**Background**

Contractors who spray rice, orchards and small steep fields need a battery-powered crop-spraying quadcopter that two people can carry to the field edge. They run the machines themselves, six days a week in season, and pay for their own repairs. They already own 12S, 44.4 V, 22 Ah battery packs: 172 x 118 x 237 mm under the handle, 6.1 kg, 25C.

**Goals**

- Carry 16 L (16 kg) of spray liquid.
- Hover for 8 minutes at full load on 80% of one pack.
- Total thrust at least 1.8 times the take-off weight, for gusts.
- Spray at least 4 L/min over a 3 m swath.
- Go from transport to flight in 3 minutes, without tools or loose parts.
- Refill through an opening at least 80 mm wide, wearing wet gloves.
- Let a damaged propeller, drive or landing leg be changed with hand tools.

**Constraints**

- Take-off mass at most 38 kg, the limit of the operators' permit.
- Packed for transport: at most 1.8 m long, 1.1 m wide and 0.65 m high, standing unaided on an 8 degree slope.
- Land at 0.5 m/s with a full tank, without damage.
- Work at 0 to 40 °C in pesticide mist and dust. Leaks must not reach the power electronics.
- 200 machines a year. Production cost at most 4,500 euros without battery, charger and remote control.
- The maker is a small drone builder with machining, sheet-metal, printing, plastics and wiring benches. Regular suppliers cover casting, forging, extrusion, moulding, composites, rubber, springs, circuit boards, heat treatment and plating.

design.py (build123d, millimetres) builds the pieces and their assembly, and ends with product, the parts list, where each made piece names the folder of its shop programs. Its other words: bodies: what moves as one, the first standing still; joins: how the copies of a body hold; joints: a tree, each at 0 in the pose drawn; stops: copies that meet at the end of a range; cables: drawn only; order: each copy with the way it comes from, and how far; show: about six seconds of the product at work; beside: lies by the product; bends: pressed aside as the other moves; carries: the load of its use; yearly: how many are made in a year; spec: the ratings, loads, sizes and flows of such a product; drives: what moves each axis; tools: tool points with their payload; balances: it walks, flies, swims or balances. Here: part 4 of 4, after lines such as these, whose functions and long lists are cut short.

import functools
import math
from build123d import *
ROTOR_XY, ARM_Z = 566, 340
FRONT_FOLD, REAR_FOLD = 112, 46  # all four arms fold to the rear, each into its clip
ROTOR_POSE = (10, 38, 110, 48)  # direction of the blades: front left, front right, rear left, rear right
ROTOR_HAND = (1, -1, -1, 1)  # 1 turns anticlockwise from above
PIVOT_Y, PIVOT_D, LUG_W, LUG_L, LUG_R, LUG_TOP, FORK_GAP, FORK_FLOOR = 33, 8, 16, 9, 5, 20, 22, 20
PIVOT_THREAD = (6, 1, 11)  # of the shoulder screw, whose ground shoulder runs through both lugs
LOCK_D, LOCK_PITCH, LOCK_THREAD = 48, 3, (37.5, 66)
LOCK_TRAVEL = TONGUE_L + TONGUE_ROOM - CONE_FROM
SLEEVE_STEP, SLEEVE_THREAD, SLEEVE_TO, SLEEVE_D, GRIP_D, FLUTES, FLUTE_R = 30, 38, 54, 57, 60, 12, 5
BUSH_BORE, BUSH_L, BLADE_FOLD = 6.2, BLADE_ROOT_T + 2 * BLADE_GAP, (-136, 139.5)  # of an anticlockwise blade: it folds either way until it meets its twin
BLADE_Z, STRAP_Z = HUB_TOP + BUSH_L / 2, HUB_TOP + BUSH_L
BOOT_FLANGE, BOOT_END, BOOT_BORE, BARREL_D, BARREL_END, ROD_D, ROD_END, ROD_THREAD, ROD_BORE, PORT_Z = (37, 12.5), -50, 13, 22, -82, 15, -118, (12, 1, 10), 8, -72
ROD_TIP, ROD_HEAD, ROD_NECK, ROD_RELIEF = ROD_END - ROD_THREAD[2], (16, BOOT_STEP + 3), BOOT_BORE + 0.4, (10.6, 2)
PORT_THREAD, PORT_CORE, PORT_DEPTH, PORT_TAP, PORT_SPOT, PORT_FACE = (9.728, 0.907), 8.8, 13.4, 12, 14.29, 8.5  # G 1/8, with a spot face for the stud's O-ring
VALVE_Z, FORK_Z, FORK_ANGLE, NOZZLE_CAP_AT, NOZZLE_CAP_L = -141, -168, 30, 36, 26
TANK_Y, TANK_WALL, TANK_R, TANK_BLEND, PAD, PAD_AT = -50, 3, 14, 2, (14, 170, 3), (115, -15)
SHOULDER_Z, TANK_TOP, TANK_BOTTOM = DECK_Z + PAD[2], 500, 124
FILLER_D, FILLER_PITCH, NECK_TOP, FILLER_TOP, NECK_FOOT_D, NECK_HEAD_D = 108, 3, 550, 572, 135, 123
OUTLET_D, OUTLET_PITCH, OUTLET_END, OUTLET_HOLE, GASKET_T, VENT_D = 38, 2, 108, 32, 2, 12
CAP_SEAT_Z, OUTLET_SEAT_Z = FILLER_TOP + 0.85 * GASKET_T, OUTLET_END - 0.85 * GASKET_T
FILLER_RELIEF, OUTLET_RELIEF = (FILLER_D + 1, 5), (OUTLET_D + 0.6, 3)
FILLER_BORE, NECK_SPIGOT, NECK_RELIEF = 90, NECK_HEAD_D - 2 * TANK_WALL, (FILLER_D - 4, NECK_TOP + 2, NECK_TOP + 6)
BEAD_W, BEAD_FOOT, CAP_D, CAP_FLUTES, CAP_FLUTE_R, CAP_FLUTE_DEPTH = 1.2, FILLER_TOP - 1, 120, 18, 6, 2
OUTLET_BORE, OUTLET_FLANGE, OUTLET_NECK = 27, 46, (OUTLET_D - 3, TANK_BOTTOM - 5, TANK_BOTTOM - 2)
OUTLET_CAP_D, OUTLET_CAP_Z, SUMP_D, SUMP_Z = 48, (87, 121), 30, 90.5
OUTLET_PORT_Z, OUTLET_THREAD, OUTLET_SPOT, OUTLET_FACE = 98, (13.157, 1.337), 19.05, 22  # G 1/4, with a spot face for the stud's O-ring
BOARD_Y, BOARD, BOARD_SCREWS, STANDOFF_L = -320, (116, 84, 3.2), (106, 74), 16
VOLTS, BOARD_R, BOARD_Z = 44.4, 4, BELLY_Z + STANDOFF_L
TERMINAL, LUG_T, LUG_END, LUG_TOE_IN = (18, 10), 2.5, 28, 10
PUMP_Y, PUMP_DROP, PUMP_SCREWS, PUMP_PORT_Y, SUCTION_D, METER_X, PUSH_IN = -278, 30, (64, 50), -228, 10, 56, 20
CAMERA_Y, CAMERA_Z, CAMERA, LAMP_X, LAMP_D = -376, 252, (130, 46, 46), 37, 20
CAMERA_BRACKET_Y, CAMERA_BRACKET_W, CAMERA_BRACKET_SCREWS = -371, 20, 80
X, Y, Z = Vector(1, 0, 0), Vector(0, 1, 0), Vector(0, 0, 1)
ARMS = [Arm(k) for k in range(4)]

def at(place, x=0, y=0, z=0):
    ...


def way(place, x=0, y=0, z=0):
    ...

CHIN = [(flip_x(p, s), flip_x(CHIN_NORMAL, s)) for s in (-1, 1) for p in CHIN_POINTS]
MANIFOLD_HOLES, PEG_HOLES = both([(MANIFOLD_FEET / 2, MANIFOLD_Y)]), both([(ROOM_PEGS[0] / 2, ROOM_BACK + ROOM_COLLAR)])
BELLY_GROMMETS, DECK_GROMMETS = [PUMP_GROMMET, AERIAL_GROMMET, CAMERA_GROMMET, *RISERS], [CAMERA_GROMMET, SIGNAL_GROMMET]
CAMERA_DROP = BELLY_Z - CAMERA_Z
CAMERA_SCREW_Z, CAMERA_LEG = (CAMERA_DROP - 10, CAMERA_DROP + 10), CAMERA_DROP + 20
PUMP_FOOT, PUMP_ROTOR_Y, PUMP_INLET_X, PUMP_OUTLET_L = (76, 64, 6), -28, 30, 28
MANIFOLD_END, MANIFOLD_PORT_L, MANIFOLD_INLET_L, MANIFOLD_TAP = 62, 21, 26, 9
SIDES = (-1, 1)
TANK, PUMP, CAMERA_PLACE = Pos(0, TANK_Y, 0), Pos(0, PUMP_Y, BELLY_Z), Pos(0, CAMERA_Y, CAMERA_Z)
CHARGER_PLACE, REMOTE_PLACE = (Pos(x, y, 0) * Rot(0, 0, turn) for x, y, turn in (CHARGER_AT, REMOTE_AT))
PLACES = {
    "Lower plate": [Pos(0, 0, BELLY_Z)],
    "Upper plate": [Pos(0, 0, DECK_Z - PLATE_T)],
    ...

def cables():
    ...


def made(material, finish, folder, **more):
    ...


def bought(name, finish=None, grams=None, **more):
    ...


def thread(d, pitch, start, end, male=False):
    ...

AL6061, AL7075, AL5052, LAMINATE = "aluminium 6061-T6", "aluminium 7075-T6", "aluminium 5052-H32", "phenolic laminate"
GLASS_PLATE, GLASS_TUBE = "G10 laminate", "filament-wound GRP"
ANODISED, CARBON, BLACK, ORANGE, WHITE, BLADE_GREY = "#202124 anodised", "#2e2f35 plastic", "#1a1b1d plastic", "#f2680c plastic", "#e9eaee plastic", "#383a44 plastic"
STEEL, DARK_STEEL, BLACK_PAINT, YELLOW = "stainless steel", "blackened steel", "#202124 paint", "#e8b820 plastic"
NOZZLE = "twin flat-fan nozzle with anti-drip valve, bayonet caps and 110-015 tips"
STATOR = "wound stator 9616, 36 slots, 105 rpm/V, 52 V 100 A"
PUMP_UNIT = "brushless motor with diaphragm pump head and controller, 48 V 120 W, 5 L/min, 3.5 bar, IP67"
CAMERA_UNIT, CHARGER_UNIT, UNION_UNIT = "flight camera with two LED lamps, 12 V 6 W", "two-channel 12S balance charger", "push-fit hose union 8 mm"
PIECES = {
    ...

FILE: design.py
    "Arm socket": made(AL7075, ANODISED, "arm_socket", threads=[thread(LOCK_D, LOCK_PITCH, X * LOCK_THREAD[1], X * LOCK_THREAD[0], True)]),
    "Lock sleeve": made(AL6061, ANODISED, "lock_sleeve", threads=[thread(LOCK_D, LOCK_PITCH, X * SLEEVE_THREAD, X * SLEEVE_TO)]),
    "Front tube": made(GLASS_TUBE, CARBON, "front_tube"),
    "Rear tube": made(GLASS_TUBE, CARBON, "rear_tube"),
    "Motor mount": made(AL6061, ANODISED, "motor_mount"),
    "Clamp cap": made(AL6061, ANODISED, "clamp_cap"),
    "Controller cover": made(AL5052, ANODISED, "controller_cover"),
    "Motor base": made(AL6061, ANODISED, "motor_base"),
    "Bearing spacer": made(AL7075, "aluminium", "bearing_spacer"),
    "Motor shaft": made("stainless steel 420", STEEL, "motor_shaft"),
    "End washer": made("stainless steel 303", STEEL, "end_washer"),
    "Bell": made(AL6061, ANODISED, "bell"),
    "Flux ring": made("mild steel S235", BLACK_PAINT, "flux_ring"),
    "Hub": made(AL7075, ANODISED, "hub"),
    "Hub strap": made(AL7075, ANODISED, "hub_strap"),
    "CCW blade": made("PA6-GF30", BLADE_GREY, "ccw_blade"),
    "CW blade": made("PA6-GF30", BLADE_GREY, "cw_blade"),
    "Blade bush": made("stainless steel 303", STEEL, "blade_bush"),
    "Blade washer": made("acetal (POM)", BLACK, "blade_washer"),
    "Flex mount": made("silicone", "black rubber", "flex_mount"),
    "Drop rod": made("acetal (POM)", BLACK, "drop_rod"),
    "Tank": made("HDPE", WHITE, "tank"),
    "Outlet ring": made("HDPE", WHITE, "outlet_ring", threads=[thread(OUTLET_D, OUTLET_PITCH, Z * OUTLET_END, Z * OUTLET_NECK[1], True)]),
    "Neck ring": made("HDPE", WHITE, "neck_ring", threads=[thread(FILLER_D, FILLER_PITCH, Z * BEAD_FOOT, Z * NECK_RELIEF[2], True)]),
    "Filler cap": made("HDPE", WHITE, "filler_cap", threads=[thread(FILLER_D, FILLER_PITCH, Z * (NECK_TOP + 4), Z * (CAP_SEAT_Z - FILLER_RELIEF[1]))]),
    "Filler gasket": made("rubber EPDM", "black rubber", "filler_gasket"),
    "Outlet cap": made("HDPE", WHITE, "outlet_cap", threads=[thread(OUTLET_D, OUTLET_PITCH, Z * OUTLET_CAP_Z[1], Z * (OUTLET_SEAT_Z + OUTLET_RELIEF[1]))]),
    "Tank pad": made("rubber EPDM", "black rubber", "tank_pad"),
    "Tank bracket": made(AL5052, ANODISED, "tank_bracket"),
    "Battery pad": made("rubber EPDM", "black rubber", "tank_pad"),
    "Pump cover": made("ASA", BLACK, "pump_cover"),
    "Rear cover": made("ASA", ORANGE, "rear_cover"),
    "Canopy": made("ASA", ORANGE, "canopy"),
    "Left canopy bracket": made("PA12", BLACK, "left_canopy_bracket"),
    "Right canopy bracket": made("PA12", BLACK, "right_canopy_bracket"),
    "Camera bracket": made(AL5052, ANODISED, "camera_bracket"),
    "Battery box": made(AL5052, ANODISED, "battery_box"),
    "Distribution board": made("FR4", "green", "distribution_board"),

    # Screws and nuts are A2 stainless, the dark ones black-oxidised. Those without a locknut or spring washer go in with thread-locker.
    **{name: bought(size, finish, material="stainless steel 304") for size, finish, *names in [
        ("ISO7380 M3x6", STEEL, "Locating screw", "Camera screw", "Clip screw"),
        ("ISO7380 M3x8", DARK_STEEL, "Controller cover screw", "Pump cover screw", "Camera bracket screw", "Board screw", "Battery box screw", "Rear cover screw", "Canopy screw"),
        ("ISO7380 M3x10", DARK_STEEL, "Lower beam screw", "Aerial screw", "Manifold screw", "Board cover screw"),
        ("ISO7380 M4x8", STEEL, "Tank bracket screw"), ("ISO7380 M4x10", STEEL, "Lower frame screw", "Upper frame screw", "Leg socket screw"),
        ("ISO7380 M4x12", DARK_STEEL, "Pump screw"), ("ISO7380 M5x12", DARK_STEEL, "End screw"), ("ISO7380 M6x10", STEEL, "Tank bolt"), ("ISO7380 M8x12", STEEL, "Terminal screw"),
        ("ISO4762 M3x12", DARK_STEEL, "Clamp screw"), ("ISO4762 M3x16", DARK_STEEL, "Flex mount screw"), ("ISO4762 M4x10", DARK_STEEL, "Base screw"), ("ISO4762 M4x35", DARK_STEEL, "Leg bolt"),
        ("ISO4762 M4x50", DARK_STEEL, "Cross bolt"), ("ISO4762 M6x20", DARK_STEEL, "Leg post bolt"), ("ISO4762 M6x18", DARK_STEEL, "Blade bolt"),
        ("ISO10642 M3x10", DARK_STEEL, "Hub screw", "Upper beam screw"), ("ISO10642 M4x10", DARK_STEEL, "Leg post screw"), ("TAPPING 2.9x9.5", DARK_STEEL, "Canopy bracket screw"),
        ("ISO10511 M4", DARK_STEEL, "Leg nut", "Cross nut"), ("ISO7040 M6", DARK_STEEL, "Pivot nut"), ("ISO7089 M3", DARK_STEEL, "Flex mount washer"), ("DIN137 M8", STEEL, "Terminal washer")] for name in names},
    **{name: bought("BEARING 6001") for name in ("Bearing outer ring", "Bearing inner ring")},
    "Wave spring": bought("wave spring for a 28 mm bearing, 23 x 27.5 x 0.4, three waves, free height 2.4", STEEL, 0.6, material="stainless spring steel 301", flexible=True),
    "Pivot bolt": bought("ISO 7379 shoulder screw 8 x 40, M6", DARK_STEEL, 24, material="stainless steel 304",
                         threads=[thread(*PIVOT_THREAD[:2], Z * -2 * LUG_TOP, Z * (-2 * LUG_TOP - PIVOT_THREAD[2]), True)]),
    "Lock ring": bought("ORING 44x2.5", "black rubber", material="rubber EPDM"),
    "Blade ring": bought("ORING 12x1.5", "black rubber", material="rubber EPDM"),
    "Rod seal": bought("ORING 8x1.5", "black rubber", material="rubber EPDM"),
    "Flex mount sleeve": bought("spacer sleeve 3.2 x 4.5 x 12", STEEL, 0.7, material="stainless steel 304"),
    "Slot grommet": bought("oval rubber grommet 64 x 6", "black rubber", 2, material="rubber EPDM"),
    **{name: bought("CLINCH M3") for name in ("Lower press nut", "Upper press nut")},
    **{name: bought("CLINCH M4") for name in ("Pump nut", "Tank bracket nut")},
    "Standoff": bought(f"STANDOFF M3x{STANDOFF_L}"),
    "Canopy insert": bought("INSERT M3x4"),
    "Tank insert": bought("INSERT M6x10"),
    "Grommet": bought("rubber grommet 8 x 12", "black rubber", 1, material="rubber EPDM"),
    "Lead grommet": bought("slit rubber grommet 10 x 18", "black rubber", 2, material="rubber EPDM"),
    "Pivot bush": bought("flanged plain bearing 8 x 10 x 7.5", "phosphor bronze", 2.7, material="phosphor bronze"),
    "Shim": bought("shim ring 12 x 17 x 1", STEEL, 1, material="stainless steel 304"),
    "Stator": bought(STATOR, "steel", 330, material="electrical steel M270-35A"),
    "Winding": bought(STATOR, "copper", 170, material="copper"),
    "Magnet ring": bought("rotor magnet ring, 42 poles N45SH, 99.6 x 96.8 x 18", "nickel", 51),
    "Speed controller": bought("potted field-oriented speed controller 12S 120 A, 150 A peak", "#1f5a32 plastic", 90),
    "Phase plug": bought("sleeved 5.5 mm bullet plug, 120 A", "red rubber", 2, material="brass C360"),
    "Arm light": bought("LED navigation light 5 V 1 W", "#c9cbcd plastic", 6),
    "Status light": bought("LED status light 5 V 1 W", "#c9cbcd plastic", 6),
    "Rod fitting": bought("push-fit stud G1/8 with captive O-ring, for 8 mm hose", "#33307a plastic", 8, threads=[thread(*PORT_THREAD, (0, 0, 0), (0, 0, -6), True)]),
    "Outlet fitting": bought("push-fit stud G1/4 with captive O-ring, for 10 mm hose", BLACK, 14, threads=[thread(*OUTLET_THREAD, (0, 0, 0), (0, 0, -8), True)]),
    "Hose union": bought(UNION_UNIT, BLACK, 5),
    "Union collet": bought(UNION_UNIT, "#33307a plastic", 0.5),
    "Nozzle body": bought(NOZZLE, BLACK, 48, threads=[thread(*ROD_THREAD[:2], Z * ROD_END, Z * (ROD_TIP - 1))]),
    "Nozzle cap": bought(NOZZLE, "#e8501a plastic", 6),
    "Nozzle tip": bought(NOZZLE, "#1f9060 plastic", 1),
    "Breather": bought("tank breather valve M12", WHITE, 3, threads=[thread(VENT_D, 1.75, (0, 0, 0), (0, 0, -6), True)]),
    "Strainer": bought("50 mesh suction strainer with EPDM seal", "black rubber", 5, material="rubber EPDM"),
    "Pump": bought(PUMP_UNIT, BLACK, 320),
    "Pump rotor": bought(PUMP_UNIT, ANODISED, 70),
    "Flow meter": bought("turbine flow meter with push-fit pipe and hose fittings, 5 V, 0.3 to 10 L/min", WHITE, 40),
    "Pressure pipe": bought("nylon tube 10 x 8 mm, 15 bar, cut to length", WHITE, 2, material="PA12"),
    "Manifold": bought("push-fit manifold with two feet, 10 mm hose to 4 x 8 mm hose, 10 bar", BLACK, 45,
                       threads=[thread(3, 0.5, (x, 0, 0), (x, 0, -MANIFOLD_TAP)) for x, _ in MANIFOLD_HOLES]),
    "Camera": bought(CAMERA_UNIT, BLACK, 130, threads=[thread(3, 0.5, (s * CAMERA[0] / 2, CAMERA_BRACKET_Y - CAMERA_Y, CAMERA_DROP - z), (s * (CAMERA[0] / 2 - 7), CAMERA_BRACKET_Y - CAMERA_Y, CAMERA_DROP - z))
                                                      for s in SIDES for z in CAMERA_SCREW_Z]),
    "Camera lamp": bought(CAMERA_UNIT, "#dcc48e plastic", 4),
    "Motor socket": bought("XT120 board socket, 60 A, 120 A peak", YELLOW, 9),
    "Motor plug": bought("XT120 plug with signal pins, 60 A, 120 A peak", YELLOW, 9),
    "Aux socket": bought("XT30 board socket", YELLOW, 1),
    "Aux plug": bought("XT30 plug", YELLOW, 1),
    "Terminal": bought("49-pin press-fit board power terminal M8, 400 A", "brass", 27, material="brass C360", threads=[thread(8, 1.25, Z * TERMINAL[1], (0, 0, 0))]),
    "Ring lug": bought("tinned ring lug M8, 25 mm2", "tin", 12, material="copper"),
    "Flight controller": bought("agricultural flight controller with geofence, 5 V 5 W", "#3a3d44 plastic", 87),
    "Power module": bought("power module 60 V to 5 V and 12 V, 30 W", BLACK, 41),
    "Receiver": bought("2.4 GHz control, telemetry and video receiver 12 V", BLACK, 25),
    "Satellite antenna": bought("GNSS and compass antenna on its foot", BLACK, 45),
    "Aerial": bought("2.4 GHz whip aerial on a stand-off", BLACK, 9, threads=[thread(3, 0.5, (0, 0, 0), (0, 0, -9))]),
    "Battery": bought("hard-case lithium polymer battery pack 12S 44.4 V 22 Ah 25C, with protection board, fuse and thermistor", "#44474d plastic", 6100),
    "Battery plug": bought("QS12 anti-spark plug, 250 A, 500 A peak", BLACK, 70),
    "Battery strap": bought("hook-and-loop webbing strap 25 mm", "black fabric", 20, material="fabric", flexible=True),
    "Charger": bought(CHARGER_UNIT, "#2c2d33 paint", 2700),
    "Charger display": bought(CHARGER_UNIT, "#55574f plastic", 10),
    "Charger socket": bought(CHARGER_UNIT, "#d07a22 plastic", 5),
    "Remote": bought("twin-stick remote control with phone holder and guarded motor switch", BLACK, 600),
    "Phone": bought("smartphone", "#cdb8b4 plastic", 180, prop=True),
}


def every(*names):
    return [f"{name}-{k + 1}" for name in names for k in range(len(PLACES[name]))]


def of(a, *names):
    """The copies of these pieces that belong to arm a."""
    return [copy for name in names for n in [len(PLACES[name]) // len(ARMS)] for copy in every(name)[a.k * n:(a.k + 1) * n]]


def one(a, name):
    return f"{name}-{a.k + 1}"


def tube_of(a):
    return f"{'Rear' if a.rear else 'Front'} tube-{a.k % 2 + 1}"


def blade_of(a, n):
    return f"{'CCW' if ROTOR_HAND[a.k] > 0 else 'CW'} blade-{2 * a.rear + n + 1}"


def put(copies_, direction=None, travel=30):
    names = [copies_] if isinstance(copies_, str) else list(copies_)
    return {"put": names, "from": [round(v, 5) for v in direction], "travel": travel} if direction is not None else {"put": names}


def group(name, steps, direction, travel):
    """Built aside, then put in."""
    return [{"group": name, "steps": steps}, put("@" + name, direction, travel)]


def arm_bodies(a):
    return {f"{a.name} arm": [tube_of(a), *of(a, "Arm socket", "Pivot bush", "Lock ring", "Cross bolt", "Cross nut", "Motor mount", "Clamp cap", "Clamp screw", "Locating screw", "Controller cover", "Controller cover screw",
                                             "Speed controller", "Phase plug", "Arm light", "Motor base", "Base screw", "Stator", "Winding", "Bearing outer ring", "Wave spring", "Flex mount", "Flex mount sleeve",
                                             "Flex mount washer", "Flex mount screw", "Drop rod", "Rod seal", "Rod fitting", "Hose union", "Union collet", "Nozzle body", "Nozzle cap", "Nozzle tip")],
            f"{a.name} sleeve": of(a, "Lock sleeve"),
            f"{a.name} rotor": of(a, "Bell", "Flux ring", "Magnet ring", "Motor shaft", "Bearing inner ring", "Bearing spacer", "Shim", "End washer", "End screw", "Hub", "Hub screw",
                                  "Blade bush", "Blade ring", "Blade washer", "Hub strap", "Blade bolt"),
            **{f"{a.name} blade {n + 1}": [blade_of(a, n)] for n in range(2)}}


UNLOCKED = 360 * LOCK_TRAVEL / LOCK_PITCH


def ready_to_fold(a):
    """The sleeve run back and the blades laid along the arm."""
    return {f"{a.name} lock": UNLOCKED, f"{a.name} rotor": ROTOR_HAND[a.k] * ((a.azimuth - ROTOR_POSE[a.k] + 90) % 180 - 90)}


def arm_joints(a):
    """The sleeve's cone holds the open arm, and its O-ring the sleeve; the folded arm is held by its clip."""
    first = {} if a.rear else {**ready_to_fold(ARMS[a.k + 2]), f"{ARMS[a.k + 2].name} fold": REAR_FOLD}
    wedge = [one(a, "Lock sleeve"), one(a, "Arm root")]
    return [{"name": f"{a.name} fold", "type": "hinge", "on": "frame", "moves": f"{a.name} arm", "at": a.pivot.position, "axis": Z * a.side, "range": [0, a.fold], "after": {**first, **ready_to_fold(a)}, "holds_by": wedge},
            {"name": f"{a.name} lock", "type": "screw", "on": f"{a.name} arm", "moves": f"{a.name} sleeve", "at": a.level.position, "axis": way(a.level, x=1), "pitch": LOCK_PITCH, "range": [0, UNLOCKED],
             "holds_by": [one(a, "Lock ring"), one(a, "Lock sleeve")]},
            {"name": f"{a.name} rotor", "type": "hinge", "on": f"{a.name} arm", "moves": f"{a.name} rotor", "at": a.centre.position, "axis": Z * ROTOR_HAND[a.k]},
            *[{"name": f"{a.name} blade {n + 1}", "type": "hinge", "on": f"{a.name} rotor", "moves": f"{a.name} blade {n + 1}", "at": at(a.blades[n], z=BLADE_Z), "axis": Z, "range": sorted(ROTOR_HAND[a.k] * end for end in BLADE_FOLD),
               "holds_by": [f"Blade ring-{4 * a.k + 2 * n + 2}", blade_of(a, n)]} for n in range(2)]]


def arm_stops(a):
    return [{"joint": f"{a.name} {joint}", "at": value, "between": pair} for joint, value, pair in (
        ("fold", 0, [one(a, "Arm socket"), one(a, "Arm root")]), ("fold", a.fold, [tube_of(a), one(a, "Arm clip")]),
        ("lock", 0, [one(a, "Lock sleeve"), one(a, "Arm root")]), ("lock", UNLOCKED, [one(a, "Lock sleeve"), one(a, "Cross bolt")]))]


def arm_joins(a):
    pairs = [("Root seal", "Arm root", "press"), ("Stator", "Motor base", "glue"), ("Magnet ring", "Flux ring", "glue"), ("Flux ring", "Bell", "glue"), ("Motor shaft", "Bell", "press"),
             ("Speed controller", "Controller cover", "glue"), ("Arm light", "Controller cover", "glue"), ("Drop rod", "Flex mount", "press"),
             ("Motor socket", "Motor plug", "press")]
    return [*[[one(a, p), one(a, q), how] for p, q, how in pairs], [tube_of(a), one(a, "Arm socket"), "glue"], [one(a, "Clamp cap"), tube_of(a), "clamp"],
            [one(a, "Motor socket"), "Distribution board-1", "solder"],
            *[[bush, one(a, "Arm socket"), "press"] for bush in of(a, "Pivot bush")], *[[plug, one(a, "Speed controller"), "press"] for plug in of(a, "Phase plug")],
            [of(a, "Bearing outer ring")[0], one(a, "Motor base"), "press"]]


def arm_steps(a):
    out, across = way(a.pod, x=1), way(a.pod, y=1)
    outer, inner, bushes, locators = (of(a, name) for name in ("Bearing outer ring", "Bearing inner ring", "Pivot bush", "Locating screw"))
    bell = [put(of(a, "Bell")), put(of(a, "Motor shaft"), Z, 60), put(of(a, "Flux ring"), -Z, 50), put(of(a, "Magnet ring"), -Z, 40), put(of(a, "Shim"), -Z, 50)]
    motor = [put(of(a, "Motor base")), put([outer[0], inner[0]], -Z), put(of(a, "Bearing spacer", "Wave spring"), Z, 40), put([outer[1], inner[1]], Z), put(of(a, "Stator", "Winding"), Z, 40),
             *group(f"{a.name} bell", bell, Z, 50), put(of(a, "End washer"), -Z), put(of(a, "End screw"), -Z)]
    cover = [put(of(a, "Controller cover")), put(of(a, "Speed controller"), Z), put(of(a, "Arm light"), -Z), put(of(a, "Phase plug"), out, 12)]
    rod = [put(of(a, "Drop rod")), put(of(a, "Flex mount"), Z, 40), put(of(a, "Flex mount sleeve"), Z, 20), put(of(a, "Rod fitting"), -out)]
    pod = [put(of(a, "Motor mount")), *group(f"{a.name} motor", motor, Z, 40), put(of(a, "Base screw"), -Z, 45), *group(f"{a.name} controller", cover, -Z, 30), put(of(a, "Controller cover screw"), -Z),
           *group(f"{a.name} rod", rod, -Z, 20), put(of(a, "Flex mount washer"), -Z, 8), put(of(a, "Flex mount screw"), -Z, 20),
           put(of(a, "Rod seal"), -Z), put(of(a, "Nozzle body", "Nozzle cap", "Nozzle tip"), -Z)]
    arm = [put(of(a, "Arm socket")), put(bushes[0], Z, 10), put(bushes[1], -Z, 10), put(of(a, "Lock ring"), out, 55), put(of(a, "Lock sleeve"), out, 80), put(tube_of(a), out, 70),
           put(of(a, "Cross bolt"), way(a.hinge, y=-1), 60), put(of(a, "Cross nut"), way(a.hinge, y=1)),
           *group(f"{a.name} pod", pod, out, 60), put(locators[:2], -across), put(locators[2:], across), put(of(a, "Clamp cap"), Z), put(of(a, "Clamp screw"), Z)]
    return [*group(f"{a.name} arm", arm, out, 40), put(of(a, "Pivot bolt"), Z, 60), put(of(a, "Pivot nut"), -Z), put(of(a, "Hose union", "Union collet"), -Z),
            put(of(a, "Root seal"), -out, 12), {"put": of(a, "Motor plug"), "path": [[0, 55, 0], [0, 0, 50]]}]


def propeller_steps(a):
    washers, rings = of(a, "Blade washer"), of(a, "Blade ring")
    return [put(of(a, "Hub"), Z), put(of(a, "Hub screw"), Z), put(of(a, "Blade bush"), Z), put(washers[::2], Z), put(rings[::2], Z), put([blade_of(a, n) for n in range(2)], Z),
            put(washers[1::2], Z), put(rings[1::2], Z), put(of(a, "Hub strap"), Z), put(of(a, "Blade bolt"), Z)]


def clip_steps(a):
    out = way(a.beam, z=-1)
    return [put(of(a, "Arm clip"), out), put(of(a, "Clip screw"), out, 60)]


BELLY_GROMMET_COPIES, DECK_GROMMET_COPIES = every("Grommet")[:len(BELLY_GROMMETS)], every("Grommet")[len(BELLY_GROMMETS):]


def order():
    """The arms come with their leads and plugs on; seals, plugs and lugs go in while the frame is still open from above."""
    bolts, nuts, camera_screws, inserts, tank_inserts, tank_bolts = (every(name) for name in ("Leg bolt", "Leg nut", "Camera screw", "Canopy insert", "Tank insert", "Tank bolt"))
    board = [put("Distribution board-1"), put(every("Motor socket", "Aux socket", "Terminal"), Z)]
    deck = [put("Upper plate-1"), put(every("Upper press nut"), -Z), put(DECK_GROMMET_COPIES, Z)]
    cap = [put("Filler cap-1"), put("Filler gasket-1", -Z), put("Breather-1", Z)]
    tank = [put("Tank-1"), put(tank_inserts[:2], -X, 12), put(tank_inserts[2:], X, 12), put("Neck ring-1", Z), put("Outlet ring-1", -Z), put("Strainer-1", -Z, 40), put("Outlet cap-1", -Z),
            put("Outlet fitting-1", Y), *group("cap", cap, Z, 30)]
    return [put("Lower plate-1"), put(every("Lower press nut", "Pump nut", "Tank bracket nut"), Z), put(every("Standoff"), -Z), put(BELLY_GROMMET_COPIES, Z),
            put(every("Leg socket"), -Z), put(every("Leg socket screw"), Z), put(every("Leg post"), Z), put(every("Leg post bolt"), -Z, 60),
            *[step for k, side in enumerate(("Left", "Right")) for step in group(f"{side.lower()} bracket", [put(f"{side} canopy bracket-1"), put(inserts[2 * k:2 * k + 2], CHIN[2 * k][1])], -Z, 50)],
            put(every("Canopy bracket screw"), Z), put("Aerial-1", -Z), put("Aerial screw-1", Z),
            put(every("Arm root", "Post", "Side beam"), Z), put(every("Lower frame screw", "Lower beam screw"), -Z), *[step for a in ARMS for step in clip_steps(a)],
            *group("pump", [put(["Pump-1", "Pump rotor-1"]), put("Flow meter-1", X)], -Z, 30), put(every("Pump screw"), -Z, 60), put("Pressure pipe-1", Y), put("Manifold-1", Y), put(every("Manifold screw"), Z),
            *group("board", board, Z, 60), put(every("Board screw"), Z), put("Power wall-1", Z, 60),
            *group("tail", [put("Tail wall-1"), put(every("Status light", "Lead grommet"), Y)], Z, 70),
            put(["Left leg-1", "Right leg-1"], -Z, 50), put(bolts[:2], X, 40), put(bolts[2:], -X, 40), put(nuts[:2], -X, 12), put(nuts[2:], X, 12),
            *[step for a in ARMS for step in arm_steps(a)],
            put(every("Aux plug", "Ring lug"), Z), put(every("Terminal washer"), Z), put(every("Terminal screw"), Z), put("Lead seal-1", Y, 12),
            *group("deck", deck, Z, 30), put(every("Upper frame screw", "Upper beam screw", "Leg post screw"), Z),
            put("Pump cover-1", -Z, 120), put(every("Pump cover screw"), -Z, 12), put("Camera bracket-1", -Z), put(every("Camera bracket screw"), -Z),
            put(every("Camera", "Camera lamp"), -Y, 60), put(camera_screws[:2], -X, 12), put(camera_screws[2:], X, 12),
            {"group": "battery box", "steps": [put("Battery box-1"), put(every("Battery pad"), Z)]}, {"put": ["@battery box"], "path": [[0, 0, -12], [0, 220, 0]]}, put(every("Battery box screw"), -Z),
            put("Hatch gasket-1", Z), put("Board cover-1", Z), put(every("Board cover screw", "Slot grommet"), Z), put(every("Flight controller", "Power module", "Receiver", "Satellite antenna", "Tank pad"), Z),
            put("Rear cover-1", Z, 60), put(every("Rear cover screw"), Z),
            *group("tank", tank, Z, 300), put(every("Tank bracket"), -Z), put(tank_bolts[:2], -X, 12), put(tank_bolts[2:], X, 12), put(every("Tank bracket screw"), -Z, 12),
            put("Canopy-1", -Y, 240), *[put(f"Canopy screw-{k + 1}", normal, 12) for k, (_, normal) in enumerate(CHIN)],
            *[step for a in ARMS for step in propeller_steps(a)],
            put("Battery-1", Z, 210), {"put": ["Battery strap-1"], "in_place": "tied"}, put("Battery plug-1", Y),
            put(every("Charger", "Charger display", "Charger socket"), -Y), put("Remote-1", -Y), put("Phone-1", way(REMOTE_PLACE, x=1), 180)]


def spin(turns):
    return {**{f"{a.name} rotor": 360 * turns for a in ARMS}, "pump": 360 * turns}


product = {
    "name": "Crop-spraying quadcopter, 16 L",
    "yearly": 200,
    "pieces": PIECES,
    "bodies": {"frame": ["Lower plate-1"], **{name: members for a in ARMS for name, members in arm_bodies(a).items()}, "pump rotor": ["Pump rotor-1"]},
    "joins": [*[join for a in ARMS for join in arm_joins(a)],
              *[[copy, "Lower plate-1", "press"] for copy in every("Lower press nut", "Pump nut", "Tank bracket nut", "Standoff") + BELLY_GROMMET_COPIES],
              *[[copy, "Upper plate-1", "press"] for copy in every("Upper press nut") + DECK_GROMMET_COPIES],
              *[[copy, "Tail wall-1", "press"] for copy in every("Lead grommet")],
              *[[copy, "Upper plate-1", "glue"] for copy in every("Tank pad", "Receiver", "Satellite antenna")],
              *[[copy, "Board cover-1", "glue"] for copy in every("Flight controller", "Power module")],
              *[[copy, "Distribution board-1", how] for name, how in (("Aux socket", "solder"), ("Terminal", "press")) for copy in every(name)],
              *[[plug, socket, "press"] for plug, socket in zip(every("Aux plug"), every("Aux socket"))],
              *[[insert, "Tank-1", "press"] for insert in every("Tank insert")],
              *[[pad, "Battery box-1", "glue"] for pad in every("Battery pad")],
              *[[insert, f"{('Left', 'Right')[k // 2]} canopy bracket-1", "press"] for k, insert in enumerate(every("Canopy insert"))],
              ["Neck ring-1", "Tank-1", "weld"], ["Outlet ring-1", "Tank-1", "weld"], ["Slot grommet-1", "Board cover-1", "press"],
              ["Status light-1", "Tail wall-1", "glue"], ["Flow meter-1", "Pump-1", "press"], ["Filler gasket-1", "Filler cap-1", "press"],
              ["Pressure pipe-1", "Pump-1", "press"], ["Pressure pipe-1", "Manifold-1", "press"], ["Power wall-1", "Lower plate-1", "glue"], ["Lead seal-1", "Power wall-1", "press"],
              ["Battery plug-1", "Battery-1", "press"], ["Battery strap-1", "Battery-1", "tie"], ["Battery strap-1", "Battery box-1", "tie"], ["Phone-1", "Remote-1", "rests"]],
    "joints": [*[joint for a in ARMS for joint in arm_joints(a)],
               {"name": "pump", "type": "hinge", "on": "frame", "moves": "pump rotor", "at": at(PUMP, 0, PUMP_ROTOR_Y, -PUMP_DROP), "axis": Y}],
    "stops": [stop for a in ARMS for stop in arm_stops(a)],
    "bends": [[one(a, "Arm clip"), tube_of(a)] for a in ARMS],
    "drives": [*[{"joint": f"{a.name} rotor", "by": [one(a, "Stator"), one(a, "Magnet ring")], "rated": 4.5, "peak": 9, "speed": 23400} for a in ARMS],
               {"joint": "pump", "by": ["Pump-1", "Pump rotor-1"], "rated": 0.3, "peak": 0.45, "speed": 18000}],
    "tools": [{"on": "Tank-1", "at": [0, TANK_Y, ARM_Z], "payload_kg": 16}],
    "balances": True,
    "beside": every("Charger", "Charger display", "Charger socket", "Remote", "Phone"),
    #   Motors, 50 A and 100 A peak each: XT120 socket, sleeved lead of two 6 mm2 cores through root and tube, 120 A speed controller, which limits the current, three bullet plugs
    #   and phase wires to the winding. Each controller feeds its arm light. No brakes or encoders.
    #   Pump: 5 A fuse, XT30 socket, lead through the lower plate to the pump's own controller, 2.5 A.
    #   Power module: 5 A fuse, XT30 socket. It gives 5 V 3 A to the flight controller and, through this, 12 V 1 A to the receiver and camera.
    # Signals, all to the flight controller: four motor pulses, pump pulse, flow meter, status light, satellite antenna, receiver. Camera and aerial end on the receiver.
    # While the remote's guarded switch is off, the flight controller holds back the four motor pulses.
    # The leads that pass the pump's grommet and the cover's slot are sealed in with silicone.
    # Liquid: strainer, 10 mm hose, flow meter, pump, 10 mm pipe, manifold, 8 mm hose through each arm, union, drop rod, anti-drip valve, two tips.
    "cables": cables(),
    "order": order(),
    "show": [{"move": spin(5), "seconds": 2.5, "steady": True},
             {"move": {joint: value + (1800 if joint.endswith("rotor") else 0) for a in ARMS for joint, value in ready_to_fold(a).items()}, "seconds": 0.8},
             {"move": {f"{a.name} fold": a.fold for a in ARMS}, "seconds": 1.3},
             {"move": {f"{a.name} fold": 0 for a in ARMS}, "seconds": 1.2},
             {"move": {f"{a.name} lock": 0 for a in ARMS}, "seconds": 0.5},
             {"move": spin(9), "seconds": 1.5, "steady": True}],
    "spec": {"grams": 23800, "volts": VOLTS,
             "loads": [{"on": one(a, "Motor mount"), "newtons": 211, "way": [0, 0, 1], "at": a.centre.position} for a in ARMS[1::2]],
             "flows": [{"of": "water", "bar": 0.05, "in": [0, TANK_Y, TANK_TOP], "out": at(PLACES["Outlet fitting"][0], z=16), "bore": 3},
                       {"of": "water", "bar": 3.5, "in": at(PLACES["Rod fitting"][0], z=16), "out": at(ARMS[0].jets[0], z=NOZZLE_CAP_L - 2), "bore": 3}]},
    "carries": [{"on": ["Tank-1"], "newtons": 157}],
}
